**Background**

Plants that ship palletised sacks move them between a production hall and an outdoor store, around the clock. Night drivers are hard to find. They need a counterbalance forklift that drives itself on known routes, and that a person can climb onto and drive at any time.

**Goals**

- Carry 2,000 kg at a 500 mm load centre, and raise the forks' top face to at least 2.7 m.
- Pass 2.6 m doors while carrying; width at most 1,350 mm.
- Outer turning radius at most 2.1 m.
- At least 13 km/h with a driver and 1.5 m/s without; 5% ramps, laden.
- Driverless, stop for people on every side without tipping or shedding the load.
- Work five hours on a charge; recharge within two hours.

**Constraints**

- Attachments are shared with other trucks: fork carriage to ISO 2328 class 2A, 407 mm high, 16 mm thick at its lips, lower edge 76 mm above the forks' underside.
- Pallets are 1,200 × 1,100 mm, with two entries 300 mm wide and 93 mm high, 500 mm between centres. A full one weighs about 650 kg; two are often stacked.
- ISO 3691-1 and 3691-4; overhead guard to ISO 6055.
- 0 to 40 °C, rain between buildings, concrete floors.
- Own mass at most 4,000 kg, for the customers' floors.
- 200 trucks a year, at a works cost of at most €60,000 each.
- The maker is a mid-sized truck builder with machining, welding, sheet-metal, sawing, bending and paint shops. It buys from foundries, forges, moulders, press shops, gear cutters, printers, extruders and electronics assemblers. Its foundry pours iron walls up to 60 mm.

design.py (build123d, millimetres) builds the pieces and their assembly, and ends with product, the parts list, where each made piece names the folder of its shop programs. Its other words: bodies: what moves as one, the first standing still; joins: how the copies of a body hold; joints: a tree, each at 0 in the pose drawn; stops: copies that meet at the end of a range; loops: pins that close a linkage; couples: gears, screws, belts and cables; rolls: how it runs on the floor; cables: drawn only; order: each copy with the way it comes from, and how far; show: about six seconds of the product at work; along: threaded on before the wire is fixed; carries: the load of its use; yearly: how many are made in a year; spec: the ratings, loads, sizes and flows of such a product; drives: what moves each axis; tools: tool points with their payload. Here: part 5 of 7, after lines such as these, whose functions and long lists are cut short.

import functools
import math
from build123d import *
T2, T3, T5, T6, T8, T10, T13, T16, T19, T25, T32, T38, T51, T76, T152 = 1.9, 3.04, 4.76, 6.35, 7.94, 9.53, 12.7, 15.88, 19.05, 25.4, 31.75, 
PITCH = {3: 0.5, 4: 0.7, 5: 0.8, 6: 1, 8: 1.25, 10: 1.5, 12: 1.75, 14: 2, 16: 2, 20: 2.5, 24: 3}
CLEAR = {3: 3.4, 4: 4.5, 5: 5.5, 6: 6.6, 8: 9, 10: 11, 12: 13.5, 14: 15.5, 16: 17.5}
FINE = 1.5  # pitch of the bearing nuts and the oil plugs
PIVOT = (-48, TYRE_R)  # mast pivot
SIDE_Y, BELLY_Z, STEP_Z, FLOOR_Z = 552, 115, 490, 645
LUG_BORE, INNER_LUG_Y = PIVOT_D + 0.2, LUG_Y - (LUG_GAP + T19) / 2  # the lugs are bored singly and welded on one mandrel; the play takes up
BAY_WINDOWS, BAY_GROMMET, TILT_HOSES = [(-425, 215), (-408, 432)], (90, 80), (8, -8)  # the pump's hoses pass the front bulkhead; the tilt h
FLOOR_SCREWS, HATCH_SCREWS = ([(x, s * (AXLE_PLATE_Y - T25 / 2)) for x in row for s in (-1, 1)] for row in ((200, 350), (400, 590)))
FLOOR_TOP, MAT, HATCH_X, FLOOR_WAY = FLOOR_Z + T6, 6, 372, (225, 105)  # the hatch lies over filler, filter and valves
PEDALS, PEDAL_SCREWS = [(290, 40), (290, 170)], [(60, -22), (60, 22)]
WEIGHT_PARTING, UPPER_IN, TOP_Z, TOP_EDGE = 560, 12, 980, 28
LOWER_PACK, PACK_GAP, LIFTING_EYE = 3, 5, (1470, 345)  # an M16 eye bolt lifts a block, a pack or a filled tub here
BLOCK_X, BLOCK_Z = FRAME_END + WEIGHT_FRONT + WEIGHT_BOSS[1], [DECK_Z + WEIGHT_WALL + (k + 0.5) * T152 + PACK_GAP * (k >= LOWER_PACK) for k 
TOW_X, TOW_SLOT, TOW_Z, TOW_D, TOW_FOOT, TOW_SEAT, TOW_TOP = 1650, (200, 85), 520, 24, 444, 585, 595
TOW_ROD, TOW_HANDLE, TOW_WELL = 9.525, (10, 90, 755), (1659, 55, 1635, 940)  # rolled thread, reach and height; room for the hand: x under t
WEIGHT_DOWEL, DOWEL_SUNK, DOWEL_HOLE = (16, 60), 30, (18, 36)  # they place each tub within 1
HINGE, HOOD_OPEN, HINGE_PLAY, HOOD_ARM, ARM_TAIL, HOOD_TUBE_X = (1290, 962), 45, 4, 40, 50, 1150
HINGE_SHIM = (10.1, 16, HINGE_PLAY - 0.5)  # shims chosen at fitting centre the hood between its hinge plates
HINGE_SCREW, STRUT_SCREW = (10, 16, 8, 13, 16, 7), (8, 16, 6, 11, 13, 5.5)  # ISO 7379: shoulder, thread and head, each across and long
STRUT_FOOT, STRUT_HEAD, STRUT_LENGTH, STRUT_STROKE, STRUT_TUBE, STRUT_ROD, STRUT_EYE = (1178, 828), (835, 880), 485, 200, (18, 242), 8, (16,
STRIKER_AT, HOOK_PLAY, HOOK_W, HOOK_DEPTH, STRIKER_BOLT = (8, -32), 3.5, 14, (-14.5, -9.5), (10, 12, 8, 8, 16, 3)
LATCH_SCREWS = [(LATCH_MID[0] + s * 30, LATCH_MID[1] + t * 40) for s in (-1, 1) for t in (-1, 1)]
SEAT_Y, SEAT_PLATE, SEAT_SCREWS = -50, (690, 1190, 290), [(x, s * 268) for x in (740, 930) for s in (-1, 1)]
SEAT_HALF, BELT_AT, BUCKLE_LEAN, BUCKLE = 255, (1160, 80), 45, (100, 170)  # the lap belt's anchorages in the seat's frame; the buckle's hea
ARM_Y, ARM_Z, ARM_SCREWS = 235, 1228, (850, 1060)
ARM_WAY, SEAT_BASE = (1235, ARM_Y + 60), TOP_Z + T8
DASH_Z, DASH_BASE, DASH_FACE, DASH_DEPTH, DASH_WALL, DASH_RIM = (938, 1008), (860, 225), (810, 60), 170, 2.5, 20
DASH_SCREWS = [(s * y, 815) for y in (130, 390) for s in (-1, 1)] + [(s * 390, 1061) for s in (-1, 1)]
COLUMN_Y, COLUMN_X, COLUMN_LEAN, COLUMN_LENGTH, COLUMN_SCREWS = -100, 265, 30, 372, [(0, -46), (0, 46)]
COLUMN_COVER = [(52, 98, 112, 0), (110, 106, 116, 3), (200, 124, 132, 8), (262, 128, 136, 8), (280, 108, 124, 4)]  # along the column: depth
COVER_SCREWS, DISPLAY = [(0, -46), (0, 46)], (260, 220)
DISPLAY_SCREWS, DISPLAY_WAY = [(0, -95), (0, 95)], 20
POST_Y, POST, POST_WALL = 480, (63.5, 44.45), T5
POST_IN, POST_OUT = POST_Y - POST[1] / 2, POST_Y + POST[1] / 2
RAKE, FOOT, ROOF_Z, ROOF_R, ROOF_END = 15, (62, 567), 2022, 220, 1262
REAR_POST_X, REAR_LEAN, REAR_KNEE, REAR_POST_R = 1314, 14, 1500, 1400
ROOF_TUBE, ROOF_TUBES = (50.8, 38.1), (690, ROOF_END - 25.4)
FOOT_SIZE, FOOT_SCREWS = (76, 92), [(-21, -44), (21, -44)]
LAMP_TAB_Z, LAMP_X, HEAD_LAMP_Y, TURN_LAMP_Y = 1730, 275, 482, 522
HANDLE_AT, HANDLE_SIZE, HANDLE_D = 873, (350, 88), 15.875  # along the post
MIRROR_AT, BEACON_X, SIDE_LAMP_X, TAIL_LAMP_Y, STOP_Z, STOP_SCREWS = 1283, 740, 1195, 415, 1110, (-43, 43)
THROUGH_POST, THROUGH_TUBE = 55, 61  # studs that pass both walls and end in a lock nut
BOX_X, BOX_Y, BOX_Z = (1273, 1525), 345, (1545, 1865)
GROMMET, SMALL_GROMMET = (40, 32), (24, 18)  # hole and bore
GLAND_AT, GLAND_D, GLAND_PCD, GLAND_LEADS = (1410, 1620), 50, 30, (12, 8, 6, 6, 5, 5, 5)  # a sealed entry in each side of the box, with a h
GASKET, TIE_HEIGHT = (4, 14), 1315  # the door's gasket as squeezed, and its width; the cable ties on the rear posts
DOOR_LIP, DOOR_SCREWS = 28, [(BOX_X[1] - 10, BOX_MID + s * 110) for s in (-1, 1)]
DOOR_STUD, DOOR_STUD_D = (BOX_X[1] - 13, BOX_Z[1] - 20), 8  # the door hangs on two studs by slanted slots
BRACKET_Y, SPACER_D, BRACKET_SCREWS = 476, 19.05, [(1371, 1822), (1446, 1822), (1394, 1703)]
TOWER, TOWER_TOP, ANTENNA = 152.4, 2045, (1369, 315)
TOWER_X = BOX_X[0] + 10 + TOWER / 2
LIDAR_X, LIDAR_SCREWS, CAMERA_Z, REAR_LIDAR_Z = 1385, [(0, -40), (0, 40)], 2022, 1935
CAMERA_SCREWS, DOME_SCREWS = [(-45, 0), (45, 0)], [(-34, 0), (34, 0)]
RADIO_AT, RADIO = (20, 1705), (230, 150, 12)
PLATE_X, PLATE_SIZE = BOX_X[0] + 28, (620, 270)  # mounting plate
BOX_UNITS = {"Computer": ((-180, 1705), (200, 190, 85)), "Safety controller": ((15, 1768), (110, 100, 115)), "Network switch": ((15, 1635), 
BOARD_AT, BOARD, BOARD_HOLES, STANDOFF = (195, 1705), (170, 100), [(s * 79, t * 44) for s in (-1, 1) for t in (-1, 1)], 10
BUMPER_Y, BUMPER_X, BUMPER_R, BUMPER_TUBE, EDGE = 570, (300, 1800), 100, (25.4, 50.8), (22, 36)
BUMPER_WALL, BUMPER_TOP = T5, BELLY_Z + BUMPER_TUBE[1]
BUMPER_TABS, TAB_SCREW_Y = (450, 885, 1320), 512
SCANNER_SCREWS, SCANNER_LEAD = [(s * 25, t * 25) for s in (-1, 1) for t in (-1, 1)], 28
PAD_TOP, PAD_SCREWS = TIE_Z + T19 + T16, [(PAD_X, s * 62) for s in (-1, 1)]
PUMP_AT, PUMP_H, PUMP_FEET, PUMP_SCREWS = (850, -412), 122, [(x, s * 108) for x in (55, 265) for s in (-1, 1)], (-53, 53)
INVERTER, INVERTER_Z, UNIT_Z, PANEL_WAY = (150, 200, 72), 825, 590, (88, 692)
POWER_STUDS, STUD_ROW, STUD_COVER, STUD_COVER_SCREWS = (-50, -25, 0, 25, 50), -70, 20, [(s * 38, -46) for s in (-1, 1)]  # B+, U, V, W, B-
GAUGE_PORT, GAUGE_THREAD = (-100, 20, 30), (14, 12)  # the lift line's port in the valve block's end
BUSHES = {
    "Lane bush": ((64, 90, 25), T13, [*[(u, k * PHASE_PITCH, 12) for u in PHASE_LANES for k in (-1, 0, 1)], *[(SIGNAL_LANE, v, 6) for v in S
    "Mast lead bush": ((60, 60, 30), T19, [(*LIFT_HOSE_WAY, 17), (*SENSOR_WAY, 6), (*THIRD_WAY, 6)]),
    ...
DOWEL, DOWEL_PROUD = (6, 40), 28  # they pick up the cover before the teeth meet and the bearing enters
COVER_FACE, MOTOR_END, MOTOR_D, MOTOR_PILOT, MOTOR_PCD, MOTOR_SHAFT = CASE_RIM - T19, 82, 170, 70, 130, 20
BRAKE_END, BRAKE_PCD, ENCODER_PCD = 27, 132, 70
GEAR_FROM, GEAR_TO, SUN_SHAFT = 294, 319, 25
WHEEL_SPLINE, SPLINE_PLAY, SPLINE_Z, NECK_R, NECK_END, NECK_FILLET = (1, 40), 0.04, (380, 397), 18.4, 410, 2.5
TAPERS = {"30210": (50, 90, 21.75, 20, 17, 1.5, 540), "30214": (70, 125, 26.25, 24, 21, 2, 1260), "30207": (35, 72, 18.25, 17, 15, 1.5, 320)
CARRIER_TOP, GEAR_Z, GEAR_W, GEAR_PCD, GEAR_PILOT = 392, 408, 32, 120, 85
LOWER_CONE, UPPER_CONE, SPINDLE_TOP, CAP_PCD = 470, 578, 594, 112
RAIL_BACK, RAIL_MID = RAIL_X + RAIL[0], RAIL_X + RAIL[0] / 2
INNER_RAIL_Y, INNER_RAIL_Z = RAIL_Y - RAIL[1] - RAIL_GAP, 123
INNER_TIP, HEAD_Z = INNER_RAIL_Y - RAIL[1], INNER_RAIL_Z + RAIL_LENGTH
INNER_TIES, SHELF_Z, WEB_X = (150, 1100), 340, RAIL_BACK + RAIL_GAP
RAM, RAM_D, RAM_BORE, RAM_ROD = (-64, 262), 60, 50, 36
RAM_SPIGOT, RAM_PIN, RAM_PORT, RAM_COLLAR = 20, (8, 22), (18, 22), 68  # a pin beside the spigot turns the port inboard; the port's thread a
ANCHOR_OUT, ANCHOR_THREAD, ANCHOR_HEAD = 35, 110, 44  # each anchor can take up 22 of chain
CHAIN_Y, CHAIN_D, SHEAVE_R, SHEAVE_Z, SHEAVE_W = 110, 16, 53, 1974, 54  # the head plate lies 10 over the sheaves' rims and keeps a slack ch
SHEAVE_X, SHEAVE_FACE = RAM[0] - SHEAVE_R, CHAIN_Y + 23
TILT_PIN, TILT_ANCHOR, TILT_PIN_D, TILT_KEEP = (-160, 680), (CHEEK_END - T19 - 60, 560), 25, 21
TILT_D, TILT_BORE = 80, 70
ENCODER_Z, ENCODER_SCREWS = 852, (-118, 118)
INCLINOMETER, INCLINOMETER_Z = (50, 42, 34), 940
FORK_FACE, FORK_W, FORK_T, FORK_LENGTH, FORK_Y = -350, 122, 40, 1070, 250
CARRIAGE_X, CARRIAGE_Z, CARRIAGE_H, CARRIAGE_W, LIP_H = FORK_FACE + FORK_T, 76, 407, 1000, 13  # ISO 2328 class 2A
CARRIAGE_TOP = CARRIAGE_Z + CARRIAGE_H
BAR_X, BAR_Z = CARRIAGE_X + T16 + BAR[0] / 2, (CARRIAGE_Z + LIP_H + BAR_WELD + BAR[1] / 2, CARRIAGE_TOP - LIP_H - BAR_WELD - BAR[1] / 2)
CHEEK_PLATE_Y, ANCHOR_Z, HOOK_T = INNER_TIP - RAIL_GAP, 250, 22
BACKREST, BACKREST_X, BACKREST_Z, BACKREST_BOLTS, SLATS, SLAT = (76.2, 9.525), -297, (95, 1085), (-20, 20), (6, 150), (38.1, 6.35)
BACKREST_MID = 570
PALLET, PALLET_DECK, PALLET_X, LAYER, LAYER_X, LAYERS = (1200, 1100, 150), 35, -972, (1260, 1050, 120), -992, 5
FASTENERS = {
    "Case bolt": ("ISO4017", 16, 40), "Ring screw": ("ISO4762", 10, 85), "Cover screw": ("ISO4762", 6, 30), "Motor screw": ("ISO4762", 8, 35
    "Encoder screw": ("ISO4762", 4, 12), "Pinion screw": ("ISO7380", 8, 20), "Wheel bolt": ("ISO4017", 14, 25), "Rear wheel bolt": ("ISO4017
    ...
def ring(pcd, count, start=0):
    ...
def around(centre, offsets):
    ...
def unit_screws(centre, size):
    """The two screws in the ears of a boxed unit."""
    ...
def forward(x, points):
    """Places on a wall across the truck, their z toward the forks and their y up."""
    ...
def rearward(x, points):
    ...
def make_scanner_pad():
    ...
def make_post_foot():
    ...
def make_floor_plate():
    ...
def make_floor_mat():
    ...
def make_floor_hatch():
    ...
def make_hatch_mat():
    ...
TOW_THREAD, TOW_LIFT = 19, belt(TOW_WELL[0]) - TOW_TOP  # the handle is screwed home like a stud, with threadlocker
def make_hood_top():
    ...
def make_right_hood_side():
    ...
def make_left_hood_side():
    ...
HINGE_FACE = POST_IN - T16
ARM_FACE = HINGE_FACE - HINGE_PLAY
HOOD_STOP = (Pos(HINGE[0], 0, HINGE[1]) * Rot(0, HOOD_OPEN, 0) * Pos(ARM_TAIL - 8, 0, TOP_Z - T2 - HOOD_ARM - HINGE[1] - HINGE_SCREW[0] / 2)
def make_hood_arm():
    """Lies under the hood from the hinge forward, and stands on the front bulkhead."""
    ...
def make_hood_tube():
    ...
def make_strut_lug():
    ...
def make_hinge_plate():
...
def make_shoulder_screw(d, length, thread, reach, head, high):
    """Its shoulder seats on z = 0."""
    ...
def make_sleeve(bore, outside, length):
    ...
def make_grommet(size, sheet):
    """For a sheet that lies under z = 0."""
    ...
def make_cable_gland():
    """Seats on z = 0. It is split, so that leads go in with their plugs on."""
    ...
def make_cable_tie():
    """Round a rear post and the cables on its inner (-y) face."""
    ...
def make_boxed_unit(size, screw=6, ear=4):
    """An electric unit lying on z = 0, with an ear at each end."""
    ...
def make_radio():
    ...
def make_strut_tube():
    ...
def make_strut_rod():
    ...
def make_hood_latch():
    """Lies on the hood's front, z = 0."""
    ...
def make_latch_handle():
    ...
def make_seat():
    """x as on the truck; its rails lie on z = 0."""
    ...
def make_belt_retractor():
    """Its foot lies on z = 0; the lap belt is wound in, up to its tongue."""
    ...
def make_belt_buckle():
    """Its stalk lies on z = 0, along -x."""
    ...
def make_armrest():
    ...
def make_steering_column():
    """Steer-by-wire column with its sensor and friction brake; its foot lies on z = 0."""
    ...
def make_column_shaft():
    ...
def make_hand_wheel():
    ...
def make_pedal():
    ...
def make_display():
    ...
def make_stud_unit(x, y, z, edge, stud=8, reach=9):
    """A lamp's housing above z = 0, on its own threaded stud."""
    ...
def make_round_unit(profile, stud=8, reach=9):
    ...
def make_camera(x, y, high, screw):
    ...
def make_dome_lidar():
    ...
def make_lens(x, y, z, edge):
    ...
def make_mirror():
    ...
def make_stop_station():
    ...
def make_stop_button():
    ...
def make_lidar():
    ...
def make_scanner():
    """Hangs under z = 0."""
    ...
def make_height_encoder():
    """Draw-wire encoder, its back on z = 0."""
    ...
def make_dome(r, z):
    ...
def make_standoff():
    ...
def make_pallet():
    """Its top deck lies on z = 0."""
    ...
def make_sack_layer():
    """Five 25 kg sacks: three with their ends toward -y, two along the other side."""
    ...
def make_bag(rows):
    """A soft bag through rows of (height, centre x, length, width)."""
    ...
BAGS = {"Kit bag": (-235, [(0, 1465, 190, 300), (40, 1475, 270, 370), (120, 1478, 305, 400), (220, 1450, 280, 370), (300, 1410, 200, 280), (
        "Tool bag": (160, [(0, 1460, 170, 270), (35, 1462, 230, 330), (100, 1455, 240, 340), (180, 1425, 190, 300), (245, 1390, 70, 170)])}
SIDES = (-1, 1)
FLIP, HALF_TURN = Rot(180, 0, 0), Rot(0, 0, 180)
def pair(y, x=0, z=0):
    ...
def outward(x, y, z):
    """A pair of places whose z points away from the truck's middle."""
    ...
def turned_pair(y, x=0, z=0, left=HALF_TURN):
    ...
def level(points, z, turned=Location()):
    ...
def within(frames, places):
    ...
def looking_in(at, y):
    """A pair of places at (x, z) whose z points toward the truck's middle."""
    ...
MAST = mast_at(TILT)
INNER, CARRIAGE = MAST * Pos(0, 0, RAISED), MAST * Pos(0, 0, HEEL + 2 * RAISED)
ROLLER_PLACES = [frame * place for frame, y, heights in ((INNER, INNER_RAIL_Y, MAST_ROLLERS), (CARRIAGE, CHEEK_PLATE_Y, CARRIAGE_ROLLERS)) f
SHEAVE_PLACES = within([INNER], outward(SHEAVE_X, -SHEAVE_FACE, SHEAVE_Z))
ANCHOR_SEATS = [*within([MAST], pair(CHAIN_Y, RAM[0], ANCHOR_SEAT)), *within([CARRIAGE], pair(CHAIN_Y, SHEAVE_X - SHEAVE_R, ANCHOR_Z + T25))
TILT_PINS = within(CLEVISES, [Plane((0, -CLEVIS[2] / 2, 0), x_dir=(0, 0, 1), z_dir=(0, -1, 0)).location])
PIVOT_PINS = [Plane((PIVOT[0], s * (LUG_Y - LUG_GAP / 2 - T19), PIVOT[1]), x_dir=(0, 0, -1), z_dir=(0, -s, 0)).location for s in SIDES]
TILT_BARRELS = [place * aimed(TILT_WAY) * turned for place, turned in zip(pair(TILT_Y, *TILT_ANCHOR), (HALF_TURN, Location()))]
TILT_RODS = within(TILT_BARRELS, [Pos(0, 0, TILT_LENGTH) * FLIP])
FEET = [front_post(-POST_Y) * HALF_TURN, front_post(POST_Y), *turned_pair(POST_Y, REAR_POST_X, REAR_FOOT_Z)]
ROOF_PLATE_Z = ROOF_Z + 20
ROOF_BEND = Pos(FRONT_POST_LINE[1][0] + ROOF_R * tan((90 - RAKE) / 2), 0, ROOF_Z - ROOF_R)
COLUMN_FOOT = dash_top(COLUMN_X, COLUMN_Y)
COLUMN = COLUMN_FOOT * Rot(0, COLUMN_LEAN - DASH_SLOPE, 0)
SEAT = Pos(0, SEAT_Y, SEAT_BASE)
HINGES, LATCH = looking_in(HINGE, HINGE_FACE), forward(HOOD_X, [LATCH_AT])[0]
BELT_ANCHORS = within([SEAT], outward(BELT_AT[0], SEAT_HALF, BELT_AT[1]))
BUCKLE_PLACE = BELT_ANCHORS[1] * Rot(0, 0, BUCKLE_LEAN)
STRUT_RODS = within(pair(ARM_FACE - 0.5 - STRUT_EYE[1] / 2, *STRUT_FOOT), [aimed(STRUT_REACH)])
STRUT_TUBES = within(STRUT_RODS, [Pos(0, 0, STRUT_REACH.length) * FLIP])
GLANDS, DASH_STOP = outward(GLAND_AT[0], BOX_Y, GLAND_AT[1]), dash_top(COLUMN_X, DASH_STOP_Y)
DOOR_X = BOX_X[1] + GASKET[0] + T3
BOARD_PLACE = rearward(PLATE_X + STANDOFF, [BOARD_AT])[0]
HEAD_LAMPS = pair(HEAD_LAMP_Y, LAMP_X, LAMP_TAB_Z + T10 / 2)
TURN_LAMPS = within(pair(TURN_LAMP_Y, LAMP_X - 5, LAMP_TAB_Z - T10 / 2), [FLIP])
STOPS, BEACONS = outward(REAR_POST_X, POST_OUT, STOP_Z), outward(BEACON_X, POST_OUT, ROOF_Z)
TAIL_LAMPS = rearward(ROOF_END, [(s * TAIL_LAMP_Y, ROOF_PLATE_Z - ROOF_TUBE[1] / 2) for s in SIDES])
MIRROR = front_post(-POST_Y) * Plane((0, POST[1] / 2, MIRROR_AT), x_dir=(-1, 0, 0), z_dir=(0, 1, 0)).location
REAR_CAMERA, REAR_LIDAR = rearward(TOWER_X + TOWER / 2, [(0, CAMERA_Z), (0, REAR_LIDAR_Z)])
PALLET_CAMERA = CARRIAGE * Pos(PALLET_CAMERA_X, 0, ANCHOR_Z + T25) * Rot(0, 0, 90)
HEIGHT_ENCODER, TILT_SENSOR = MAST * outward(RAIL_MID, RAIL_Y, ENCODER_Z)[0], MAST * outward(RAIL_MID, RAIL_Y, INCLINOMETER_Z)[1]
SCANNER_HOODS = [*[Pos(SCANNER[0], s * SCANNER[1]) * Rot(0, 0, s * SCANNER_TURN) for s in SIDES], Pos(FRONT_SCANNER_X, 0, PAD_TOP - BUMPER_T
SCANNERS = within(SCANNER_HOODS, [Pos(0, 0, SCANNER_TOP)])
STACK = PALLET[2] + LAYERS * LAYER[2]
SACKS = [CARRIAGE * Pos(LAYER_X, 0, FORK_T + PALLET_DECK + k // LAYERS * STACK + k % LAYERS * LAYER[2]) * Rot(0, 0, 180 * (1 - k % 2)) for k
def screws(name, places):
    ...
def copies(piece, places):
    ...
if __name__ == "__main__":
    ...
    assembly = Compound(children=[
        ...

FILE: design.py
        *screws("Rod bolt", within([INNER], pair(RAM[1], RAM[0], HEAD_Z + T32))),  # Rod bolt
        *copies(make_inner_rail(), [INNER * place * HALF_TURN for place in turned_pair(INNER_RAIL_Y, RAIL_MID, INNER_RAIL_Z)]),  # Inner rail
        *copies(make_inner_tie(), [INNER * Pos(0, 0, z) for z in INNER_TIES]),  # Inner tie
        INNER * make_head_plate(),  # Head plate-1
        INNER * make_head_rib(),  # Head rib-1
        *copies(make_sheave_lug(), within([INNER], turned_pair(SHEAVE_FACE + T32 / 2, SHEAVE_X, SHEAVE_Z)[::-1])),  # Sheave lug
        *copies(make_sheave_stub(), SHEAVE_PLACES),  # Sheave stub
        *copies(make_sheave_race(), SHEAVE_PLACES),  # Sheave race
        *screws("Sheave screw", within(SHEAVE_PLACES, [Pos(0, 0, SHEAVE_W + 4)])),  # Sheave screw
        *copies(make_sheave_ring(), SHEAVE_PLACES),  # Sheave
        *copies(make_roller_stub(), ROLLER_PLACES),  # Roller stub
        *copies(make_roller_race(), ROLLER_PLACES),  # Roller race
        *copies(make_roller_ring(), ROLLER_PLACES),  # Roller
        *copies(make_chain_anchor(), within(ANCHOR_SEATS, [Pos(0, 0, ANCHOR_OUT)])),  # Chain anchor
        *copies(make_nut(16, 24, 14.8), ANCHOR_SEATS + [seat * Pos(0, 0, -plate) * FLIP for seat, plate in zip(ANCHOR_SEATS, (T51, T51, T25, T25))]),  # Anchor nut
        *copies(make_pivot_pin(), PIVOT_PINS),  # Pivot pin
        *copies(make_tilt_pin(), TILT_PINS),  # Tilt pin
        *screws("Keeper screw", within(TILT_PINS, [Pos(TILT_KEEP, 0, 6)])),  # Keeper screw
        *copies(make_set_screw(8, 20), forward(PIVOT[0] - PIVOT_GROOVE[0] - 20, [(s * INNER_LUG_Y, PIVOT[1]) for s in SIDES])),  # Pivot set screw
        *copies(make_tilt_cylinder(), TILT_BARRELS),  # Tilt cylinder
        *copies(make_tilt_rod(), TILT_RODS),  # Tilt rod
        HEIGHT_ENCODER * make_height_encoder(),  # Height encoder-1
        TILT_SENSOR * make_boxed_unit(INCLINOMETER),  # Inclinometer-1
        *screws("Mast sensor screw", [place * at for place, holes in ((HEIGHT_ENCODER, [(0, y) for y in ENCODER_SCREWS]), (TILT_SENSOR, unit_screws((0, 0), INCLINOMETER)), (PALLET_CAMERA, CAMERA_SCREWS)) for at in level(holes, 4)]),  # Mast sensor screw

        CARRIAGE * make_carriage_plate(),  # Carriage plate-1
        *copies(make_carriage_bar(), [CARRIAGE * Pos(BAR_X, 0, z) for z in BAR_Z]),  # Carriage bar
        *copies(make_roller_plate(), within([CARRIAGE], pair(CHEEK_PLATE_Y - T25 / 2))),  # Roller plate
        CARRIAGE * make_anchor_bar(),  # Anchor bar-1
        PALLET_CAMERA * make_camera((-60, 60), (-25, 45), 66, 6),  # Pallet camera-1
        *copies(make_fork(), within([CARRIAGE], pair(FORK_Y))),  # Fork
        *copies(make_fork_latch(), within([CARRIAGE], pair(FORK_Y, CARRIAGE_X + T16 / 2, CARRIAGE_TOP + 30))),  # Fork latch
        *copies(make_backrest_post(), within([CARRIAGE], pair((CARRIAGE_W + BACKREST[1]) / 2))),  # Backrest post
        *copies(make_backrest_rail(), [CARRIAGE * Pos(BACKREST_X, 0, z) for z in (BACKREST_MID, BACKREST_Z[1] - BACKREST[1] / 2)]),  # Backrest rail
        *copies(make_backrest_slat(), [CARRIAGE * Pos(BACKREST_X, (k - (SLATS[0] - 1) / 2) * SLATS[1], BACKREST_MID + BACKREST[1] / 2) for k in range(SLATS[0])]),  # Backrest slat
        CARRIAGE * make_wire_arm(),  # Wire arm-1
        *screws("Backrest bolt", [CARRIAGE * outward(BAR_X, CARRIAGE_W / 2 + BACKREST[1], z + dz)[k] for k in (0, 1) for z in BAR_Z for dz in BACKREST_BOLTS]),  # Backrest bolt

        Location() * make_floor_plate(),  # Floor plate-1
        Location() * make_floor_mat(),  # Floor mat-1
        Location() * make_floor_hatch(),  # Floor hatch-1
        Location() * make_hatch_mat(),  # Hatch mat-1
        Pos(*FLOOR_WAY, FLOOR_TOP) * make_grommet(GROMMET, T6),  # Floor grommet-1
        *screws("Floor screw", level(FLOOR_SCREWS + HATCH_SCREWS, FLOOR_TOP)),  # Floor screw
        *copies(make_pedal(), level(PEDALS, FLOOR_TOP)),  # Pedal
        *screws("Pedal screw", within(level(PEDALS, FLOOR_TOP), level(PEDAL_SCREWS, 4))),  # Pedal screw
        *copies(make_front_post(), pair(POST_Y)),  # Front post
        *copies(make_rear_post(), pair(POST_Y)),  # Rear post
        *copies(make_post_cap(), within(pair(POST_Y), [Pos(REAR_POST_LINE[2][0], 0, REAR_TOP_Z) * Rot(0, -REAR_LEAN, 0)])),  # Post cap
        *copies(make_post_foot(), within(FEET, [Pos(0, 0, -T13)])),  # Post foot
        *screws("Foot bolt", within(FEET, level(FOOT_SCREWS, 0))),  # Foot bolt
        *copies(make_roof_tube(), [ROOF_BEND * Rot(0, -32, 0) * Pos(0, 0, ROOF_R), Pos(ROOF_TUBES[0], 0, ROOF_PLATE_Z - ROOF_TUBE[1] / 2)]),  # Roof tube
        Pos(ROOF_TUBES[1], 0, ROOF_PLATE_Z - ROOF_TUBE[1] / 2) * make_rear_roof_tube(),  # Rear roof tube-1
        Pos(0, 0, ROOF_PLATE_Z) * make_roof_plate(),  # Roof plate-1
        Pos(0, 0, ROOF_PLATE_Z) * make_roof_visor(),  # Roof visor-1
        *copies(make_rail_cover(), pair(POST_OUT + T10 / 2)),  # Rail cover
        *copies(make_lamp_tab(), turned_pair(POST_Y, 0, LAMP_TAB_Z, FLIP)),  # Lamp tab
        front_post(-POST_Y) * Pos(POST[0] / 2, 0, HANDLE_AT) * make_grab_handle(),  # Grab handle-1
        *copies(make_box_bracket(), pair(BRACKET_Y)),  # Box bracket
        Location() * make_cowl(),  # Cowl-1
        *copies(make_dash_cheek(), pair(POST_IN - T3 / 2)),  # Dash cheek
        COLUMN_FOOT * make_column_bracket(),  # Column bracket-1
        Location() * make_dash(),  # Dash-1
        *screws("Dash screw", rearward(DASH_X + DASH_WALL, DASH_SCREWS)),  # Dash screw
        dash_top(*DISPLAY) * make_display(),  # Display-1
        *screws("Display screw", within([dash_top(*DISPLAY)], level(DISPLAY_SCREWS, 3))),  # Display screw
        *copies(make_sleeve(CLEAR[8], 16, DASH_WALL), within([COLUMN_FOOT], level(COLUMN_SCREWS, -DASH_WALL))),  # Column spacer
        COLUMN_FOOT * make_steering_column(),  # Steering column-1
        COLUMN * make_column_shaft(),  # Column shaft-1
        *screws("Column screw", within([COLUMN_FOOT], level(COLUMN_SCREWS, 6))),  # Column screw
        COLUMN * make_column_cover(),  # Column cover-1
        *screws("Shroud screw", within([COLUMN], level(COVER_SCREWS, COLUMN_COVER[-1][0]))),  # Shroud screw
        COLUMN * make_hand_wheel(),  # Hand wheel-1

        Location() * make_hood_top(),  # Hood top-1
        Location() * make_left_hood_side(),  # Left hood side-1
        Location() * make_right_hood_side(),  # Right hood side-1
        *copies(make_hood_arm(), pair(ARM_FACE - T8 / 2)),  # Hood arm
        Pos(HOOD_TUBE_X, 0, TOP_Z - T2 - BUMPER_TUBE[0] / 2) * make_hood_tube(),  # Hood tube-1
        *copies(make_strut_lug(), pair(ARM_FACE + T16 / 2)),  # Strut lug
        *copies(make_hinge_plate(), pair(HINGE_FACE + T16 / 2)),  # Hinge plate
        *copies(make_shoulder_screw(*HINGE_SCREW), HINGES + looking_in((HOOD_STOP.X, HOOD_STOP.Z), HINGE_FACE)),  # Hinge screw
        *copies(make_sleeve(*HINGE_SHIM), HINGES),  # Hinge shim
        *copies(make_strut_rod(), STRUT_RODS),  # Gas strut rod
        *copies(make_strut_tube(), STRUT_TUBES),  # Gas strut tube
        *copies(make_shoulder_screw(*STRUT_SCREW), looking_in(STRUT_FOOT, HINGE_FACE) + looking_in(STRUT_HEAD, ARM_FACE)),  # Strut screw
        LATCH * make_hood_latch(),  # Hood latch-1
        LATCH * make_latch_handle(),  # Latch handle-1
        *screws("Latch screw", within([LATCH], level(LATCH_SCREWS, -T2, FLIP))),  # Latch screw
        Pos(0, SEAT_Y, 0) * make_seat_plate(),  # Seat plate-1
        Pos(0, ARM_Y, 0) * make_armrest_stay(),  # Armrest stay-1
        Pos(*ARM_WAY, TOP_Z) * make_grommet(GROMMET, T2),  # Grommet-1
        SEAT * make_seat(),  # Seat-1
        *screws("Seat screw", within([SEAT], level(SEAT_SCREWS, 4))),  # Seat screw
        BELT_ANCHORS[0] * make_belt_retractor(),  # Belt retractor-1
        BUCKLE_PLACE * make_belt_buckle(),  # Belt buckle-1
        *screws("Belt bolt", within(BELT_ANCHORS, [Pos(0, 0, 3)])),  # Belt bolt
        Pos(0, ARM_Y + 55, ARM_Z) * make_armrest(),  # Armrest-1
        *screws("Armrest screw", level([(x, ARM_Y + 55) for x in ARM_SCREWS], ARM_Z - T6, FLIP)),  # Armrest screw

        Location() * make_box_shell(),  # Box shell-1
        *copies(make_box_side(), pair(BOX_Y - T5 / 2)),  # Box side
        Location() * make_mounting_plate(),  # Mounting plate-1
        *copies(make_box_spacer(), [outward(x, BOX_Y, z)[k] for k in (0, 1) for x, z in BRACKET_SCREWS]),  # Box spacer
        *screws("Bracket screw", [outward(x, BRACKET_Y + T6 / 2, z)[k] for k in (0, 1) for x, z in BRACKET_SCREWS]),  # Bracket screw
        *copies(make_cable_gland(), GLANDS),  # Cable gland
        *copies(make_nut(GLAND_D, 60, 8), within(GLANDS, [Pos(0, 0, -T5) * FLIP])),  # Gland nut
        *copies(make_dowel(DOOR_STUD_D, 8), outward(DOOR_STUD[0], BOX_Y, DOOR_STUD[1])),  # Door stud
        *copies(make_cable_tie(), turned_pair(POST_Y, REAR_POST_X, TIE_HEIGHT, FLIP)),  # Cable tie
        Pos(TOWER_X, 0, 0) * make_tower(),  # Tower-1
        Pos(TOWER_X, 0, 0) * make_tower_cap(),  # Tower cap-1
        *copies(make_boxed_unit(BOX_UNITS["Computer"][1], 5), rearward(PLATE_X, BOX_UNITS["Computer"][:1])),  # Computer
        *copies(make_boxed_unit(BOX_UNITS["Safety controller"][1], 5), rearward(PLATE_X, BOX_UNITS["Safety controller"][:1])),  # Safety controller
        *copies(make_boxed_unit(BOX_UNITS["Network switch"][1], 5), rearward(PLATE_X, BOX_UNITS["Network switch"][:1])),  # Network switch
        rearward(DOOR_X, [RADIO_AT])[0] * make_radio(),  # Radio-1
        *screws("Box screw", rearward(PLATE_X + 4, [p for unit in BOX_UNITS.values() for p in unit_screws(*unit)])),  # Box screw
        *screws("Radio screw", rearward(DOOR_X + 4, unit_screws(RADIO_AT, RADIO))),  # Radio screw
        *copies(make_lock_nut(5, 8, 4.7, 6.2), forward(DOOR_X - T3, unit_screws(RADIO_AT, RADIO))),  # Radio nut

        *copies(make_standoff(), rearward(PLATE_X, around(BOARD_AT, BOARD_HOLES))),  # Standoff
        BOARD_PLACE * make_stop_board(),  # Stop and valve board-1
        *screws("Board screw", within([BOARD_PLACE], level(BOARD_HOLES, 1.6))),  # Board screw
        Location() * make_box_door(),  # Box door-1
        Location() * make_door_gasket(),  # Door gasket-1
        *screws("Door screw", [outward(x, BOX_Y + T3, z)[k] for k in (0, 1) for x, z in DOOR_SCREWS]),  # Door screw
        *copies(make_round_unit([(16, 0), (16, 8), (9, 10), (9, 98), (28, 104, 6), (34, 118, 10), (78, 128), (76, 133), (30, 142, 100), (0, 142)], 16, 22), pair(ANTENNA[1], ANTENNA[0], BOX_Z[1])),  # Antenna
        *copies(make_nut(16, 24, 14.8), within(pair(ANTENNA[1], ANTENNA[0], BOX_Z[1] - T2), [FLIP])),  # Antenna nut
        Pos(LIDAR_X, 0, TOWER_TOP + T5) * make_lidar(),  # Roof lidar-1
        REAR_CAMERA * make_camera((-62, 62), (-16, 16), 38, 5),  # Rear camera-1
        REAR_LIDAR * make_dome_lidar(),  # Rear lidar-1
        *screws("Tower screw", level(around((LIDAR_X, 0), LIDAR_SCREWS), TOWER_TOP + T5 + 4) + within([REAR_CAMERA], level(CAMERA_SCREWS, 4)) + within([REAR_LIDAR], level(DOME_SCREWS, 4))),  # Tower screw

        *copies(make_stud_unit((-22, 48), (-52, 52), (14, 116), 14), HEAD_LAMPS),  # Head lamp
        *copies(make_lens((-27, -22), (-42, 42), (24, 106), 14), HEAD_LAMPS),  # Head lamp glass
        *copies(make_stud_unit((-16, 26), (-22, 22), (10, 112), 6), TURN_LAMPS),  # Turn lamp
        *copies(make_lens((-28, -16), (-17, 17), (18, 104), 8), TURN_LAMPS),  # Turn lamp glass
        *copies(make_round_unit([(31, 0), (33, 34), (0, 34)], reach=THROUGH_POST), BEACONS),  # Beacon
        *copies(make_dome(30, (34, 74)), BEACONS),  # Beacon glass
        outward(SIDE_LAMP_X, POST_OUT + T10, ROOF_Z - 6)[0] * make_round_unit([(14, 0), (14, 34), (36, 44, 6), (39, 96, 10), (0, 102)]),  # Side lamp-1
        outward(SIDE_LAMP_X, POST_OUT + T10, ROOF_Z - 6)[1] * make_round_unit([(16, 0), (16, 5, 3), (0, 6)]),  # Blanking plug-1
        *copies(make_stud_unit((-84, 84), (-29, 29), (2, 28), 6, reach=THROUGH_TUBE), TAIL_LAMPS),  # Tail lamp
        MIRROR * make_mirror(),  # Mirror-1
        *copies(make_lock_nut(8, 13, 6.8, 9.2), within([*BEACONS, MIRROR], [Pos(0, 0, -POST[1]) * FLIP]) + within(TAIL_LAMPS, [Pos(0, 0, -ROOF_TUBE[0]) * FLIP])),  # Stud nut
        *copies(make_stop_station(), [*STOPS, DASH_STOP]),  # Stop station
        *copies(make_stop_button(), [*STOPS, DASH_STOP]),  # Stop button
        *screws("Stop screw", within(STOPS, level([(0, y) for y in STOP_SCREWS], 3))),  # Stop screw
        *screws("Dash stop screw", within([DASH_STOP], level([(0, y) for y in STOP_SCREWS], 3))),  # Dash stop screw

        Location() * make_bumper(),  # Bumper-1
        Location() * make_safety_edge(),  # Safety edge-1
        *copies(make_tube_plug(), [Pos(0, y, 0) * BUMPER_START.location for y in (0, 2 * BUMPER_Y)]),  # Tube plug
        *copies(make_bumper_tab(), [place for x in BUMPER_TABS for place in turned_pair(TAB_SCREW_Y, x, BELLY_Z)]),  # Bumper tab
        *screws("Bumper screw", [place * FLIP for x in BUMPER_TABS for place in pair(TAB_SCREW_Y, x, BELLY_Z - T10)]),  # Bumper screw
        *copies(make_corner_plate(), turned_pair(0, 0, BUMPER_TOP + T5 / 2, FLIP)),  # Corner plate
        Location() * make_scanner_pad(),  # Scanner pad-1
        *screws("Pad screw", level(PAD_SCREWS, PAD_TOP)),  # Pad screw
        *copies(make_scanner_hood(), SCANNER_HOODS),  # Scanner hood
        *copies(make_scanner(), SCANNERS),  # Scanner
        *screws("Scanner screw", within(SCANNERS, level(SCANNER_SCREWS, T5))),  # Scanner screw

        *copies(make_pallet(), [CARRIAGE * Pos(PALLET_X, 0, FORK_T + k * STACK) for k in (0, 1)]),  # Pallet
        *copies(make_sack_layer(), SACKS[0::2]),  # Brown sacks
        *copies(make_sack_layer(), SACKS[1::2]),  # Orange sacks
        Pos(0, BAGS["Kit bag"][0], TOP_Z + T3) * make_bag(BAGS["Kit bag"][1]),  # Kit bag-1
        Pos(0, BAGS["Tool bag"][0], TOP_Z + T3) * make_bag(BAGS["Tool bag"][1]),  # Tool bag-1
    ])


# ---- product

S235, S355, DC01, IRON, DUCTILE, ALLOY, GEAR_STEEL = "mild steel S235", "structural steel S355", "steel DC01", "cast iron", "ductile iron", "alloy steel 42CrMo4", "case-hardening steel 16MnCr5"
BLUE, GREY, DARK, BLACK = "#5560b4 paint", "#535963 paint", "#30333b paint", "#17181c paint"
MADE = {
    (S355, BLUE): ["Belly plate", "Axle plate", "Front bulkhead", "Rear bulkhead", "Cross member", "Tie bar", "Pivot lug", "Steering deck", "Deck gusset", "Step wall", "Post pad", "Post outrigger"],
    (S235, BLUE): ["Tank wall", "Left skirt", "Right skirt", "Fender", "Right fender", "Fender lip", "Step riser", "Step plate", "Cheek"],
    (IRON, BLUE): ["Lower counterweight"],
    (IRON, GREY): ["Upper counterweight"],
    (DUCTILE, BLACK): ["Gear case", "Hub housing", "Steering housing", "Rear hub"],
    (S355, BLACK): ["Case cover", "Spindle", "Wheel carrier"],
    (ALLOY, "blackened steel"): ["Wheel shaft", "Rear axle"],
    (S355, "steel"): ["Hub spacer"],
    (ALLOY, "zinc steel"): ["Pivot pin", "Tilt pin", "Tow pin"],
    (S235, "zinc steel"): ["Tow handle", "Striker plate"],
    (GEAR_STEEL, "steel"): ["Drive gear", "Drive pinion", "Steering gear", "Steering pinion"],
    (S355, DARK): ["Outer rail", "Inner rail", "Mast foot", "Mast web", "Cylinder shelf", "Mast lug", "Middle band", "Anchor plate", "Inner tie", "Head plate", "Head rib", "Sheave lug", "Sheave stub", "Roller stub", "Clevis", "Carriage plate", "Carriage bar", "Roller plate", "Anchor bar"],
    (S235, DARK): ["Top tie", "Backrest post", "Backrest rail", "Backrest slat", "Wire arm", "Cowl", "Dash cheek", "Column bracket"],
    (S235, GREY): ["Front post", "Rear post", "Post cap", "Post foot", "Roof tube", "Rear roof tube", "Roof plate", "Roof visor", "Rail cover", "Lamp tab", "Box bracket", "Box side", "Box door", "Box spacer", "Mounting plate", "Tower", "Tower cap", "Rear lid",
                   "Scanner hood", "Scanner pad", "Hood arm", "Hood tube", "Strut lug", "Hinge plate"],
    (S355, GREY): ["Bumper", "Bumper tab", "Corner plate"],
    (S235, BLACK): ["Floor plate", "Floor hatch", "Grab handle", "Seat plate", "Armrest stay", "Weight block", "Foot block"],
    (DC01, GREY): ["Hood top", "Left hood side", "Right hood side", "Box shell"],
    ("aluminium 6061-T6", "aluminium"): ["Controller panel"],
    ("ABS", "#202126 plastic"): ["Dash"],
    ("PA12", "#202126 plastic"): ["Column cover"],
    ("rubber NR", "black rubber"): ["Floor mat", "Hatch mat"],
    ("FR4", "green plastic"): ["Stop and valve board"],
}


def thread(male, d, start, end, pitch=None):
    return {"male": male, "d": d, "pitch": pitch or PITCH[d], "from": list(start), "to": list(end)}


def tapped(d, points, z0, z1):
    return [thread(False, d, (*p, z0), (*p, z1)) for p in points]


def stud(d, reach, pitch=None):
    return [thread(True, d, (0, 0, 0), (0, 0, -reach), pitch)]


def unit(name, grams, finish, material, threads=None, **words):
    return {"bought": name, "grams": grams, "finish": finish, "material": material, **({"threads": threads} if threads else {}), **words}


def taper(piece, size):
    bore, outside, width, *_, grams = TAPERS[size]
    name = f"taper roller bearing {size}, {bore} x {outside} x {width}"
    return {f"{piece} cup": unit(name, round(grams / 3), "ground steel", "bearing steel 100Cr6"), f"{piece} cone": unit(name, round(grams * 2 / 3), "ground steel", "bearing steel 100Cr6")}


REDUCER, MOTOR, BRAKE = "planetary reducer 8:1, 1400 N m, hardened splined hollow output", "AC induction motor 48 V three-phase, 5 kW, 24 N m rated, 50 N m peak, 5000 rpm", "spring-applied holding brake 35 N m, 24 V 40 W, 148 x 55"
ENCODER, SERVO = "two-channel safety encoder with two outputs, hollow shaft 12", "planetary servo gear motor 80 V 1 kW, 3000 rpm, 70:1, 200 N m rated, 290 N m peak, with brake and encoder"
LIFT_RAM, TILT_RAM = "hydraulic cylinder 50/36 x 1480, single-acting, 160 bar", f"hydraulic cylinder {TILT_BORE}/{RAM_ROD} x {TILT_OPEN - TILT_SHUT:.0f}, bushed eye ends for 25 mm pins, 160 bar"
FRONT_WHEEL, REAR_WHEEL = "solid tyre wheel 200/50-10 on rim 6.50F-10", "solid tyre wheel 15x4.5-8 on rim 3.00D-8"
ROLLER, SHEAVE, HELM = "combined mast roller bearing 35 x 88.4, side play set by shims, sealed", "chain sheave bearing, bore 35, for BL634, with a cable groove, sealed", "steer-by-wire column with a two-channel safety angle sensor with two outputs, horn contact and friction brake"
GAS_STRUT, QUARTER_TURN = f"hood gas spring 700 N, rod 8, tube 18, {STRUT_STROKE} stroke, {STRUT_LENGTH} between 8 mm eyes", "quarter-turn hook latch 3 kN with lever handle, key lock, detent and end stops"
STOP_STATION = "emergency stop station 3 NC, twist release"
PLASTIC, ALUMINIUM = "black plastic", "aluminium"
BOUGHT = {
    **{name: {"bought": f"{standard} M{d}x{length}"} for name, (standard, d, length) in FASTENERS.items()},
    **taper("Wheel bearing", "30210"), **taper("Outer bearing", "32011X"), **taper("Spindle bearing", "30214"), **taper("Hub bearing", "30207"),
    "Sun bearing inner": {"bought": "BEARING 6205"}, "Sun bearing outer": {"bought": "BEARING 6205"},
    "Stud nut": {"bought": "ISO7040 M8"}, "Radio nut": {"bought": "ISO7040 M5"}, "Cover dowel": {"bought": f"ISO2338 {DOWEL[0]}x{DOWEL[1]}"}, "Pivot set screw": {"bought": "ISO4026 M8x20"},
    "Weight dowel": {"bought": f"ISO2338 {WEIGHT_DOWEL[0]}x{WEIGHT_DOWEL[1]}"},
    "Anchor nut": {"bought": "ISO4032 M16"}, "Antenna nut": {"bought": "ISO4032 M16"}, "Encoder magnet": {"bought": "MAGNET 6x3"},
    "Wheel seal": unit("rotary shaft seal 65 x 90 x 10, NBR", 55, "black rubber", "rubber NBR"),
    "Spindle seal": unit("rotary shaft seal 80 x 125 x 10, NBR", 110, "black rubber", "rubber NBR"),
    "Hub seal": unit("rotary shaft seal 45 x 72 x 7, NBR", 35, "black rubber", "rubber NBR"),
    "Slotted nut": unit("self-locking slotted bearing nut M45x1.5", 120, "steel", "steel", [thread(False, 45, (0, 0, 0), (0, 0, 10), FINE)]),
    "Axle nut": unit("self-locking slotted bearing nut M30x1.5", 45, "steel", "steel", [thread(False, 30, (0, 0, 0), (0, 0, 7), FINE)]),
    "Cylinder circlip": unit("shaft circlip DIN 471 20 x 1.2, groove 19 x 1.3", 1.3, "blackened steel", "spring steel", flexible=True),
    "Cylinder collar": unit("ribbed rubber collar, flanged, 25 long, for a 60 tube in a 68 hole", 35, "black rubber", "rubber NBR"),
    "Rupture valve": unit("hose rupture valve M18x1.5, 30 l/min, 250 bar", 110, "zinc steel", "steel", stud(RAM_PORT[0], 12, FINE)),
    "Weight washer": unit("heavy washer 25 x 60 x 8, hardened", 147, "zinc steel", "steel"),
    "Magnet holder": unit("brass magnet holder M8 for a 6 mm magnet", 15, "brass", "brass", stud(8, 9)),
    "Hinge screw": unit("shoulder screw 10 x 16, M8, ISO 7379, 12.9", 24, "blackened steel", "steel", stud(*HINGE_SCREW[2:4])),
    "Strut screw": unit("shoulder screw 8 x 16, M6, ISO 7379, 12.9", 14, "blackened steel", "steel", stud(*STRUT_SCREW[2:4])),
    "Gas strut tube": unit(GAS_STRUT, 158, BLACK, "steel"), "Gas strut rod": unit(GAS_STRUT, 115, "chrome", "steel"),
    "Hinge shim": unit("pack of shim washers DIN 988 10 x 16, 3.5 thick", 3, "steel", "steel"),
    "Hood latch": unit(QUARTER_TURN, 360, BLACK, "zinc", tapped(5, LATCH_SCREWS, 0, 8)), "Latch handle": unit(QUARTER_TURN, 430, GREY, "steel"),
    "Striker bolt": unit("latch striker bolt 10 x 12 with a 16 head, M8", 16, "zinc steel", "steel", stud(*STRIKER_BOLT[2:4])),
    "Striker washer": unit("hardened washer DIN 6340 M8, 23 x 4", 11, "zinc steel", "steel"),
    "Cable gland": unit("split cable gland M50x1.5, IP65, with a seal and strain relief for seven leads", 60, PLASTIC, "PA6", stud(GLAND_D, 14, FINE)),
    "Gland nut": unit("gland lock nut M50x1.5", 11, PLASTIC, "PA6", [thread(False, GLAND_D, (0, 0, 0), (0, 0, 8), FINE)]),
    "Door stud": unit("plain weld stud 8 x 8", 3, GREY, S235),
    "Pinion key": unit("parallel key DIN 6885 A 6 x 6 x 20", 5, "steel", "steel C45"),
    "Pinion washer": unit("shaft end washer 8.4 x 36 x 5", 38, "zinc steel", "steel"),
    "Column spacer": unit("steel spacer 9 x 16 x 2.5", 3, "zinc steel", "steel"),
    "Drain plug": unit("screw plug DIN 908 M12x1.5, magnetic, with sealing ring", 13, "zinc steel", "steel", stud(12, 10.5, FINE)),
    "Breather plug": unit("breather plug M12x1.5 with sealing ring", 22, "brass", "brass", stud(12, 10.5, FINE)),
    "Tank plug": unit("screw plug DIN 908 M16x1.5 with sealing ring", 22, "zinc steel", "steel", stud(16, 10.5, FINE)),
    "Tube plug": unit("ribbed tube end plug for 50.8 x 25.4 x 4.8", 8, PLASTIC, "LDPE"),
    "Cable tie": unit("nylon harness tie 4.8 wide, drawn tight round a rectangular post", 2, PLASTIC, "PA6"),
    "Door gasket": unit("self-adhesive EPDM foam strip 14 x 6, squeezed to 4", 25, "black rubber", "foam"),
    "Pivot bush": unit("wrapped bush 35 x 39 x 30, PTFE lined", 50, "bronze", "steel, bronze and PTFE"),
    "Hub cap": unit("pressed grease cap 72", 90, "zinc steel", "steel"),
    "Standoff": unit("hexagon standoff M3 x 10, male and female", 2, "brass", "brass", [*stud(3, 6), *tapped(3, [(0, 0)], STANDOFF, STANDOFF - 6)]),
    "Reducer ring": unit(REDUCER, 5100, BLACK, "steel"), "Reducer carrier": unit(REDUCER, 3200, "steel", "steel"), "Reducer sun": unit(REDUCER, 420, "steel", "steel"),
    "Drive stator": unit(MOTOR, 22000, BLACK, "steel and copper", tapped(8, ring(MOTOR_PCD, 4, 45), COVER_FACE, COVER_FACE - 20) + tapped(6, ring(BRAKE_PCD, 3), MOTOR_END, MOTOR_END + 16)),
    "Drive rotor": unit(MOTOR, 8300, "steel", "steel", tapped(8, [(0, 0)], GEAR_TO - 2, GEAR_TO - 20)),
    "Brake body": unit(BRAKE, 4600, "zinc steel", "steel", tapped(4, ring(ENCODER_PCD, 2, 90), BRAKE_END, BRAKE_END + 12)), "Brake disc": unit(BRAKE, 500, "steel", "steel"),
    "Encoder case": unit(ENCODER, 130, PLASTIC, ALUMINIUM), "Encoder wheel": unit(ENCODER, 30, ALUMINIUM, ALUMINIUM),
    "Front rim": unit(FRONT_WHEEL, 13000, BLACK, "steel"), "Front tyre": unit(FRONT_WHEEL, 23000, "black rubber", "rubber NR"),
    "Rear rim": unit(REAR_WHEEL, 5400, BLACK, "steel"), "Rear tyre": unit(REAR_WHEEL, 10000, "black rubber", "rubber NR"),
    "Steering motor": unit(SERVO, 8550, BLACK, ALUMINIUM), "Steering rotor": unit(SERVO, 950, "steel", "steel"), "Steering output": unit(SERVO, 1200, "steel", "steel", tapped(8, [(0, 0)], GEAR_Z, GEAR_Z + 18)),
    "Steering encoder": unit("two-channel absolute magnetic angle sensor with two outputs, non-contact, in a flanged cap, 24 V", 380, PLASTIC, ALUMINIUM),
    "Lift cylinder": unit(LIFT_RAM, 12500, DARK, "steel", [thread(False, RAM_PORT[0], *((0, y - RAM_D / 2, RAM_PORT[1]) for y in (3, 17)), FINE)]), "Lift rod": unit(LIFT_RAM, 13300, "chrome", "steel", tapped(16, [(0, 0)], HEAD_Z, HEAD_Z - 32)),
    "Tilt cylinder": unit(TILT_RAM, 5300, BLACK, "steel"), "Tilt rod": unit(TILT_RAM, 3700, "chrome", "steel"),
    "Roller race": unit(ROLLER, 250, "steel", "bearing steel 100Cr6"), "Roller": unit(ROLLER, 1100, "steel", "bearing steel 100Cr6"),
    "Sheave race": unit(SHEAVE, 350, "steel", "bearing steel 100Cr6"), "Sheave": unit(SHEAVE, 2800, "steel", "bearing steel 100Cr6"),
    "Chain anchor": unit("leaf chain anchor bolt M16 for BL634", 370, "blackened steel", "steel", stud(16, ANCHOR_THREAD)),
    # At three times its share of the truck's rated load the heel bears 470 MPa, against a yield of 900
    "Fork": unit(f"forged fork arm ISO 2330, hooks ISO 2328 class 2A, {FORK_W} x {FORK_T} x {FORK_LENGTH}, 1250 kg at 500, hardened and tempered", 54000, BLACK, "boron steel 33MnCrB5, tempered",
                 tapped(12, [(CARRIAGE_X + T16 / 2, 0)], CARRIAGE_TOP + 30, CARRIAGE_TOP)),
    "Fork latch": unit("index plunger M12, pin 8", 60, "zinc steel", "steel", stud(12, 24)),
    "Battery": unit("lithium iron phosphate battery 80 V 271 Ah with management, protection, thermistors, and a fuse and contactor each for output and charge", 300000, DARK, "steel"),
    "Pump motor": unit("AC pump motor 48 V three-phase, 15 kW at 15% duty, with speed and temperature sensors", 62000, BLACK, "steel and copper", tapped(10, [(x, 0) for x in PUMP_SCREWS], 0, 22)),
    "Pump": unit("gear pump 20 ml, SAE A flange, 200 bar", 4500, ALUMINIUM, ALUMINIUM),
    "Valve block": unit("proportional valve block for lift and tilt, 24 V, with relief and counterbalance valves, 160 bar", 11000, "zinc steel", "steel",
                        [thread(False, GAUGE_THREAD[0], GAUGE_PORT, Vector(GAUGE_PORT) + (GAUGE_THREAD[1] + 3, 0, 0), FINE)]),
    "Pressure sensor": unit("two-channel safety pressure sensor 250 bar, 24 V, M14x1.5", 90, "steel", "stainless steel 304", stud(*GAUGE_THREAD, FINE)),
    "Oil filler": unit("weld-in filler neck with breather and strainer", 350, "zinc steel", "mild steel S235"),
    "Return head": unit("weld-in tank-top return head M60x2 with bypass", 1900, BLACK, S235, [thread(False, 60, (0, 0, 50), (0, 0, 32), 2)]),
    "Return filter": unit("return filter element 10 micron with its screw lid and O-ring", 450, PLASTIC, "PA6-GF30", [thread(True, 60, (0, 0, 50), (0, 0, 34), 2)]),
    "Suction elbow": unit("weld-in suction elbow for a DN25 hose", 520, BLUE, S235), "Tank boss": unit("weld-in tank boss G1 with its plug, for cleaning", 480, BLUE, S235),
    "Charge door": unit("charging socket 80 V 200 A with pilot contacts, CAN and flap", 1500, "grey plastic", "PA6-GF30 V0"),
    "Inverter": unit("MOSFET motor inverter 80 V 350 A, CAN, with quick-stop ramp, safe torque off and brake output", 3400, PLASTIC, ALUMINIUM, tapped(5, STUD_COVER_SCREWS, INVERTER[2], INVERTER[2] - 12)),
    "Terminal cover": unit("split finger-proof cover IP2X for an inverter's five power studs", 90, PLASTIC, "PBT-GF30 V0"),
    "Steering driver": unit("servo driver 80 V 30 A, CAN, with safe torque off and brake output", 900, PLASTIC, ALUMINIUM),
    "Distribution box": unit("CAN controller module 24 V with fused and feed-through terminals and keyed plugs", 700, PLASTIC, "PA6-GF30 V0"),
    **{name: unit(f"snap-in cable grommet, hole {hole}, bore {bore}, for {sheet} sheet", 8, "black rubber", "rubber EPDM")
       for name, (hole, bore), sheet in (("Grommet", GROMMET, 2), ("Floor grommet", GROMMET, 6), ("Skirt grommet", SMALL_GROMMET, 10))},
    "Bay grommet": unit(f"snap-in hose grommet, hole {BAY_GROMMET[0]}, bore {BAY_GROMMET[1]}, for 13 plate", 35, "black rubber", "rubber NBR"),
    **{name: unit(f"split clamping grommet, hole {wide} x {high}, {len(ways)}-way, for {plate:.0f} plate", round(wide * high * plate / 900), "black rubber", "rubber NBR") for name, ((wide, high, _), plate, ways) in BUSHES.items()},
    "Converter": unit("isolated DC-DC converter 80 V to 24 V 600 W, fused", 1300, ALUMINIUM, ALUMINIUM),
    "Contactor": unit("main contactor 400 A with mirror contact and terminal shroud, coil 24 V", 800, PLASTIC, "PBT-GF30 V0"),
    "Main fuse": unit("fuse 355 A in a covered holder", 250, "white plastic", "PBT-GF30 V0"),
    "Fuse box": unit("fuse box 80 V with fuses of 5, 15 and 40 A", 280, PLASTIC, "PBT-GF30 V0"),
    "Precharge unit": unit("precharge module 80 V, 33 ohm, with relay and voltage monitor, control 24 V", 300, ALUMINIUM, ALUMINIUM),
    "Horn": unit("disc horn 24 V 36 W, 108 dB", 260, BLACK, "steel", stud(8, 9)),
    "Computer": unit("fanless industrial computer 24 V 45 W with gyro", 2800, ALUMINIUM, ALUMINIUM),
    "Safety controller": unit("two-channel safety controller 24 V", 600, "yellow plastic", "PC V0"),
    "Network switch": unit("industrial network switch 24 V, 8 ports with power over Ethernet", 450, "blue plastic", ALUMINIUM),
    "Radio": unit("outdoor radio and satellite receiver 24 V", 1500, "#a9acb2 paint", ALUMINIUM),
    "Antenna": unit("satellite antenna 156 on a stem, M16", 450, "white plastic", "ASA", stud(16, 22)),
    "Roof lidar": unit("360 degree 3D lidar 24 V", 400, "#8a90a0 paint", ALUMINIUM),
    "Rear lidar": unit("dome lidar 24 V", 350, PLASTIC, ALUMINIUM),
    "Rear camera": unit("depth camera 24 V, 124 wide", 200, ALUMINIUM, ALUMINIUM),
    "Pallet camera": unit("time-of-flight pallet camera 24 V", 600, PLASTIC, ALUMINIUM),
    "Scanner": unit("safety laser scanner 24 V, 275 degrees", 450, PLASTIC, ALUMINIUM, tapped(5, SCANNER_SCREWS, 0, -10)),
    "Height encoder": unit("two-channel safety draw-wire encoder 4 m, 24 V", 2200, GREY, ALUMINIUM),
    "Inclinometer": unit("two-channel safety inclinometer 24 V", 150, PLASTIC, ALUMINIUM),
    "Safety edge": unit("pressure-sensitive safety edge 22 x 36, self-adhesive", 3000, "#3a3b40 rubber", "rubber EPDM"),
    "Stop station": unit(STOP_STATION, 160, "white plastic", "PC"), "Stop button": unit(STOP_STATION, 15, "red plastic", "PC"),
    "Head lamp": unit("LED work lamp 24 V 18 W", 550, PLASTIC, ALUMINIUM, stud(8, 9)), "Head lamp glass": unit("LED work lamp 24 V 18 W", 40, "white plastic", "PC"),
    "Turn lamp": unit("LED turn lamp 24 V 3 W", 120, PLASTIC, "PC", stud(8, 9)), "Turn lamp glass": unit("LED turn lamp 24 V 3 W", 20, "#e88a1c plastic", "PC"),
    "Beacon": unit("LED beacon 24 V 4 W", 120, PLASTIC, "PC", stud(8, THROUGH_POST)), "Beacon glass": unit("LED beacon 24 V 4 W", 30, "#e88a1c plastic", "PC"),
    "Side lamp": unit("LED status lamp 24 V 5 W", 220, "white plastic", "PC", stud(8, 9)), "Blanking plug": unit("blanking plug M8, head 32", 6, PLASTIC, "PA6", stud(8, 9)),
    "Tail lamp": unit("LED tail and brake lamp 24 V 4 W", 200, "#d9701e plastic", "PC", stud(8, THROUGH_TUBE)),
    "Mirror": unit("rear-view mirror 210 x 136", 380, "#c9c6bf plastic", "ABS and glass", stud(8, THROUGH_POST)),
    "Seat": unit("forklift suspension seat with seat switch, belt anchorages and folding armrest", 22000, "#1a1a1e plastic", "steel, foam and vinyl",
                 [thread(False, 10, *((BELT_AT[0], s * (SEAT_HALF - deep), BELT_AT[1]) for deep in (0, 20))) for s in SIDES]),
    "Belt retractor": unit("lap belt ISO 24135-1 in its locking retractor", 650, PLASTIC, "steel, PP and webbing"),
    "Belt buckle": unit("lap belt buckle ISO 24135-1 on a stalk, with switch", 220, PLASTIC, "steel and PP"),
    "Armrest": unit("fingertip control armrest, three levers, direction switch and horn button, CAN", 3500, "#3c3f48 plastic", "ABS", tapped(8, [(x, 0) for x in ARM_SCREWS], 0, 18)),
    "Steering column": unit(HELM, 3200, BLACK, "steel", [thread(False, 5, *((Rot(0, COLUMN_LEAN - DASH_SLOPE, 0) * Pos(*at, COLUMN_COVER[-1][0] - z)).position for z in (2.4, 12.4))) for at in COVER_SCREWS]),
    "Column shaft": unit(HELM, 300, "steel", "steel"),
    "Hand wheel": unit("steering wheel 280 with knob, splined hub", 1100, PLASTIC, "steel and polyurethane"),
    "Pedal": unit("electronic floor pedal with two Hall sensors of opposite slope, two outputs", 700, PLASTIC, "PA6-GF30"),
    "Display": unit("truck display with key switch (off, manual, automatic), 24 V CAN", 600, "#44474f plastic", "ABS"),
    "Pallet": unit("plastic pallet 1200 x 1100 x 150", 18000, "#1f62b8 plastic", "HDPE", prop=True),
    "Brown sacks": unit("layer of five 25 kg sacks", 125000, "#a88474 plastic", "PP", prop=True),
    "Orange sacks": unit("layer of five 25 kg sacks", 125000, "#dc8c0a plastic", "PP", prop=True),
    "Kit bag": unit("kit bag", 3000, "black fabric", "fabric", prop=True), "Tool bag": unit("tool bag", 2000, "black fabric", "fabric", prop=True),
}
PLANNED = {
    "Wheel shaft": [thread(True, 45, (0, 0, NECK_END), (0, 0, 418), FINE)],
    "Spindle": [thread(True, 45, (0, 0, SPINDLE_TOP), (0, 0, 580), FINE)],
    "Tow pin": tapped(TOW_HANDLE[0], [(0, 0)], TOW_TOP, TOW_TOP - TOW_THREAD),
    "Tow handle": [thread(True, TOW_HANDLE[0], (0, 0, TOW_TOP - TOW_THREAD), (0, 0, TOW_TOP + 3))],
    "Rear axle": [thread(True, 30, (0, 0, s * 123), (0, 0, s * 112), FINE) for s in SIDES],
}


def c(name, *numbers):
    """Names of copies: c("Pin", 1, 4) is Pin-1 to Pin-4."""
    first, last = (numbers or (1,))[0], (numbers or (1,))[-1]
    return [f"{name}-{k}" for k in range(first, last + 1)]


def share(name, k, each):
    """The k-th set of so many copies."""
    return c(name, (k - 1) * each + 1, k * each)


def of(k, *names):
    return [f"{name}-{k}" for name in names]


def packs(k):
    """The blocks of one side: its lower pack and its upper."""
    stack = [f"Foot block-{k}", *[f"Weight block-{k + 2 * n}" for n in range(len(BLOCK_Z) - 1)]]
    return stack[:LOWER_PACK], stack[LOWER_PACK:]


def joined(how, first, *others):
    return [[first, other, how] for other in others]


def put(names, way=None, travel=0, **words):
    return {"put": [names] if isinstance(names, str) else names, **({"from": list(way), "travel": travel} if way else {}), **words}


def group(name, *steps):
    return {"group": name, "steps": list(steps)}


def spot(place, *point):
    return list((place * Pos(*point)).position)


def axis(place, *direction):
    return list(Vector(spot(place, *(direction or (0, 0, 1)))) - place.position)


TOP, BELOW, AHEAD, BEHIND = (0, 0, 1), (0, 0, -1), (-1, 0, 0), (1, 0, 0)
MAST_UP, MAST_DOWN, MAST_AHEAD, MAST_BEHIND = (axis(MAST, *d) for d in (TOP, BELOW, AHEAD, BEHIND))
HANDS = [(1, "left", (0, -1, 0), (0, 1, 0)), (2, "right", (0, 1, 0), (0, -1, 0))]  # copy, name, outward, inward
SKIRTS, HOOD_SIDES, FENDERS = {1: "Left skirt-1", 2: "Right skirt-1"}, {1: "Left hood side-1", 2: "Right hood side-1"}, {1: "Fender-1", 2: "Right fender-1"}
LOAD = [name for k in range(2 * LAYERS) for name in [f"Pallet-{k // LAYERS + 1}"] * (k % LAYERS == 0) + [f"{('Brown', 'Orange')[k % 2]} sacks-{k // 2 + 1}"]]
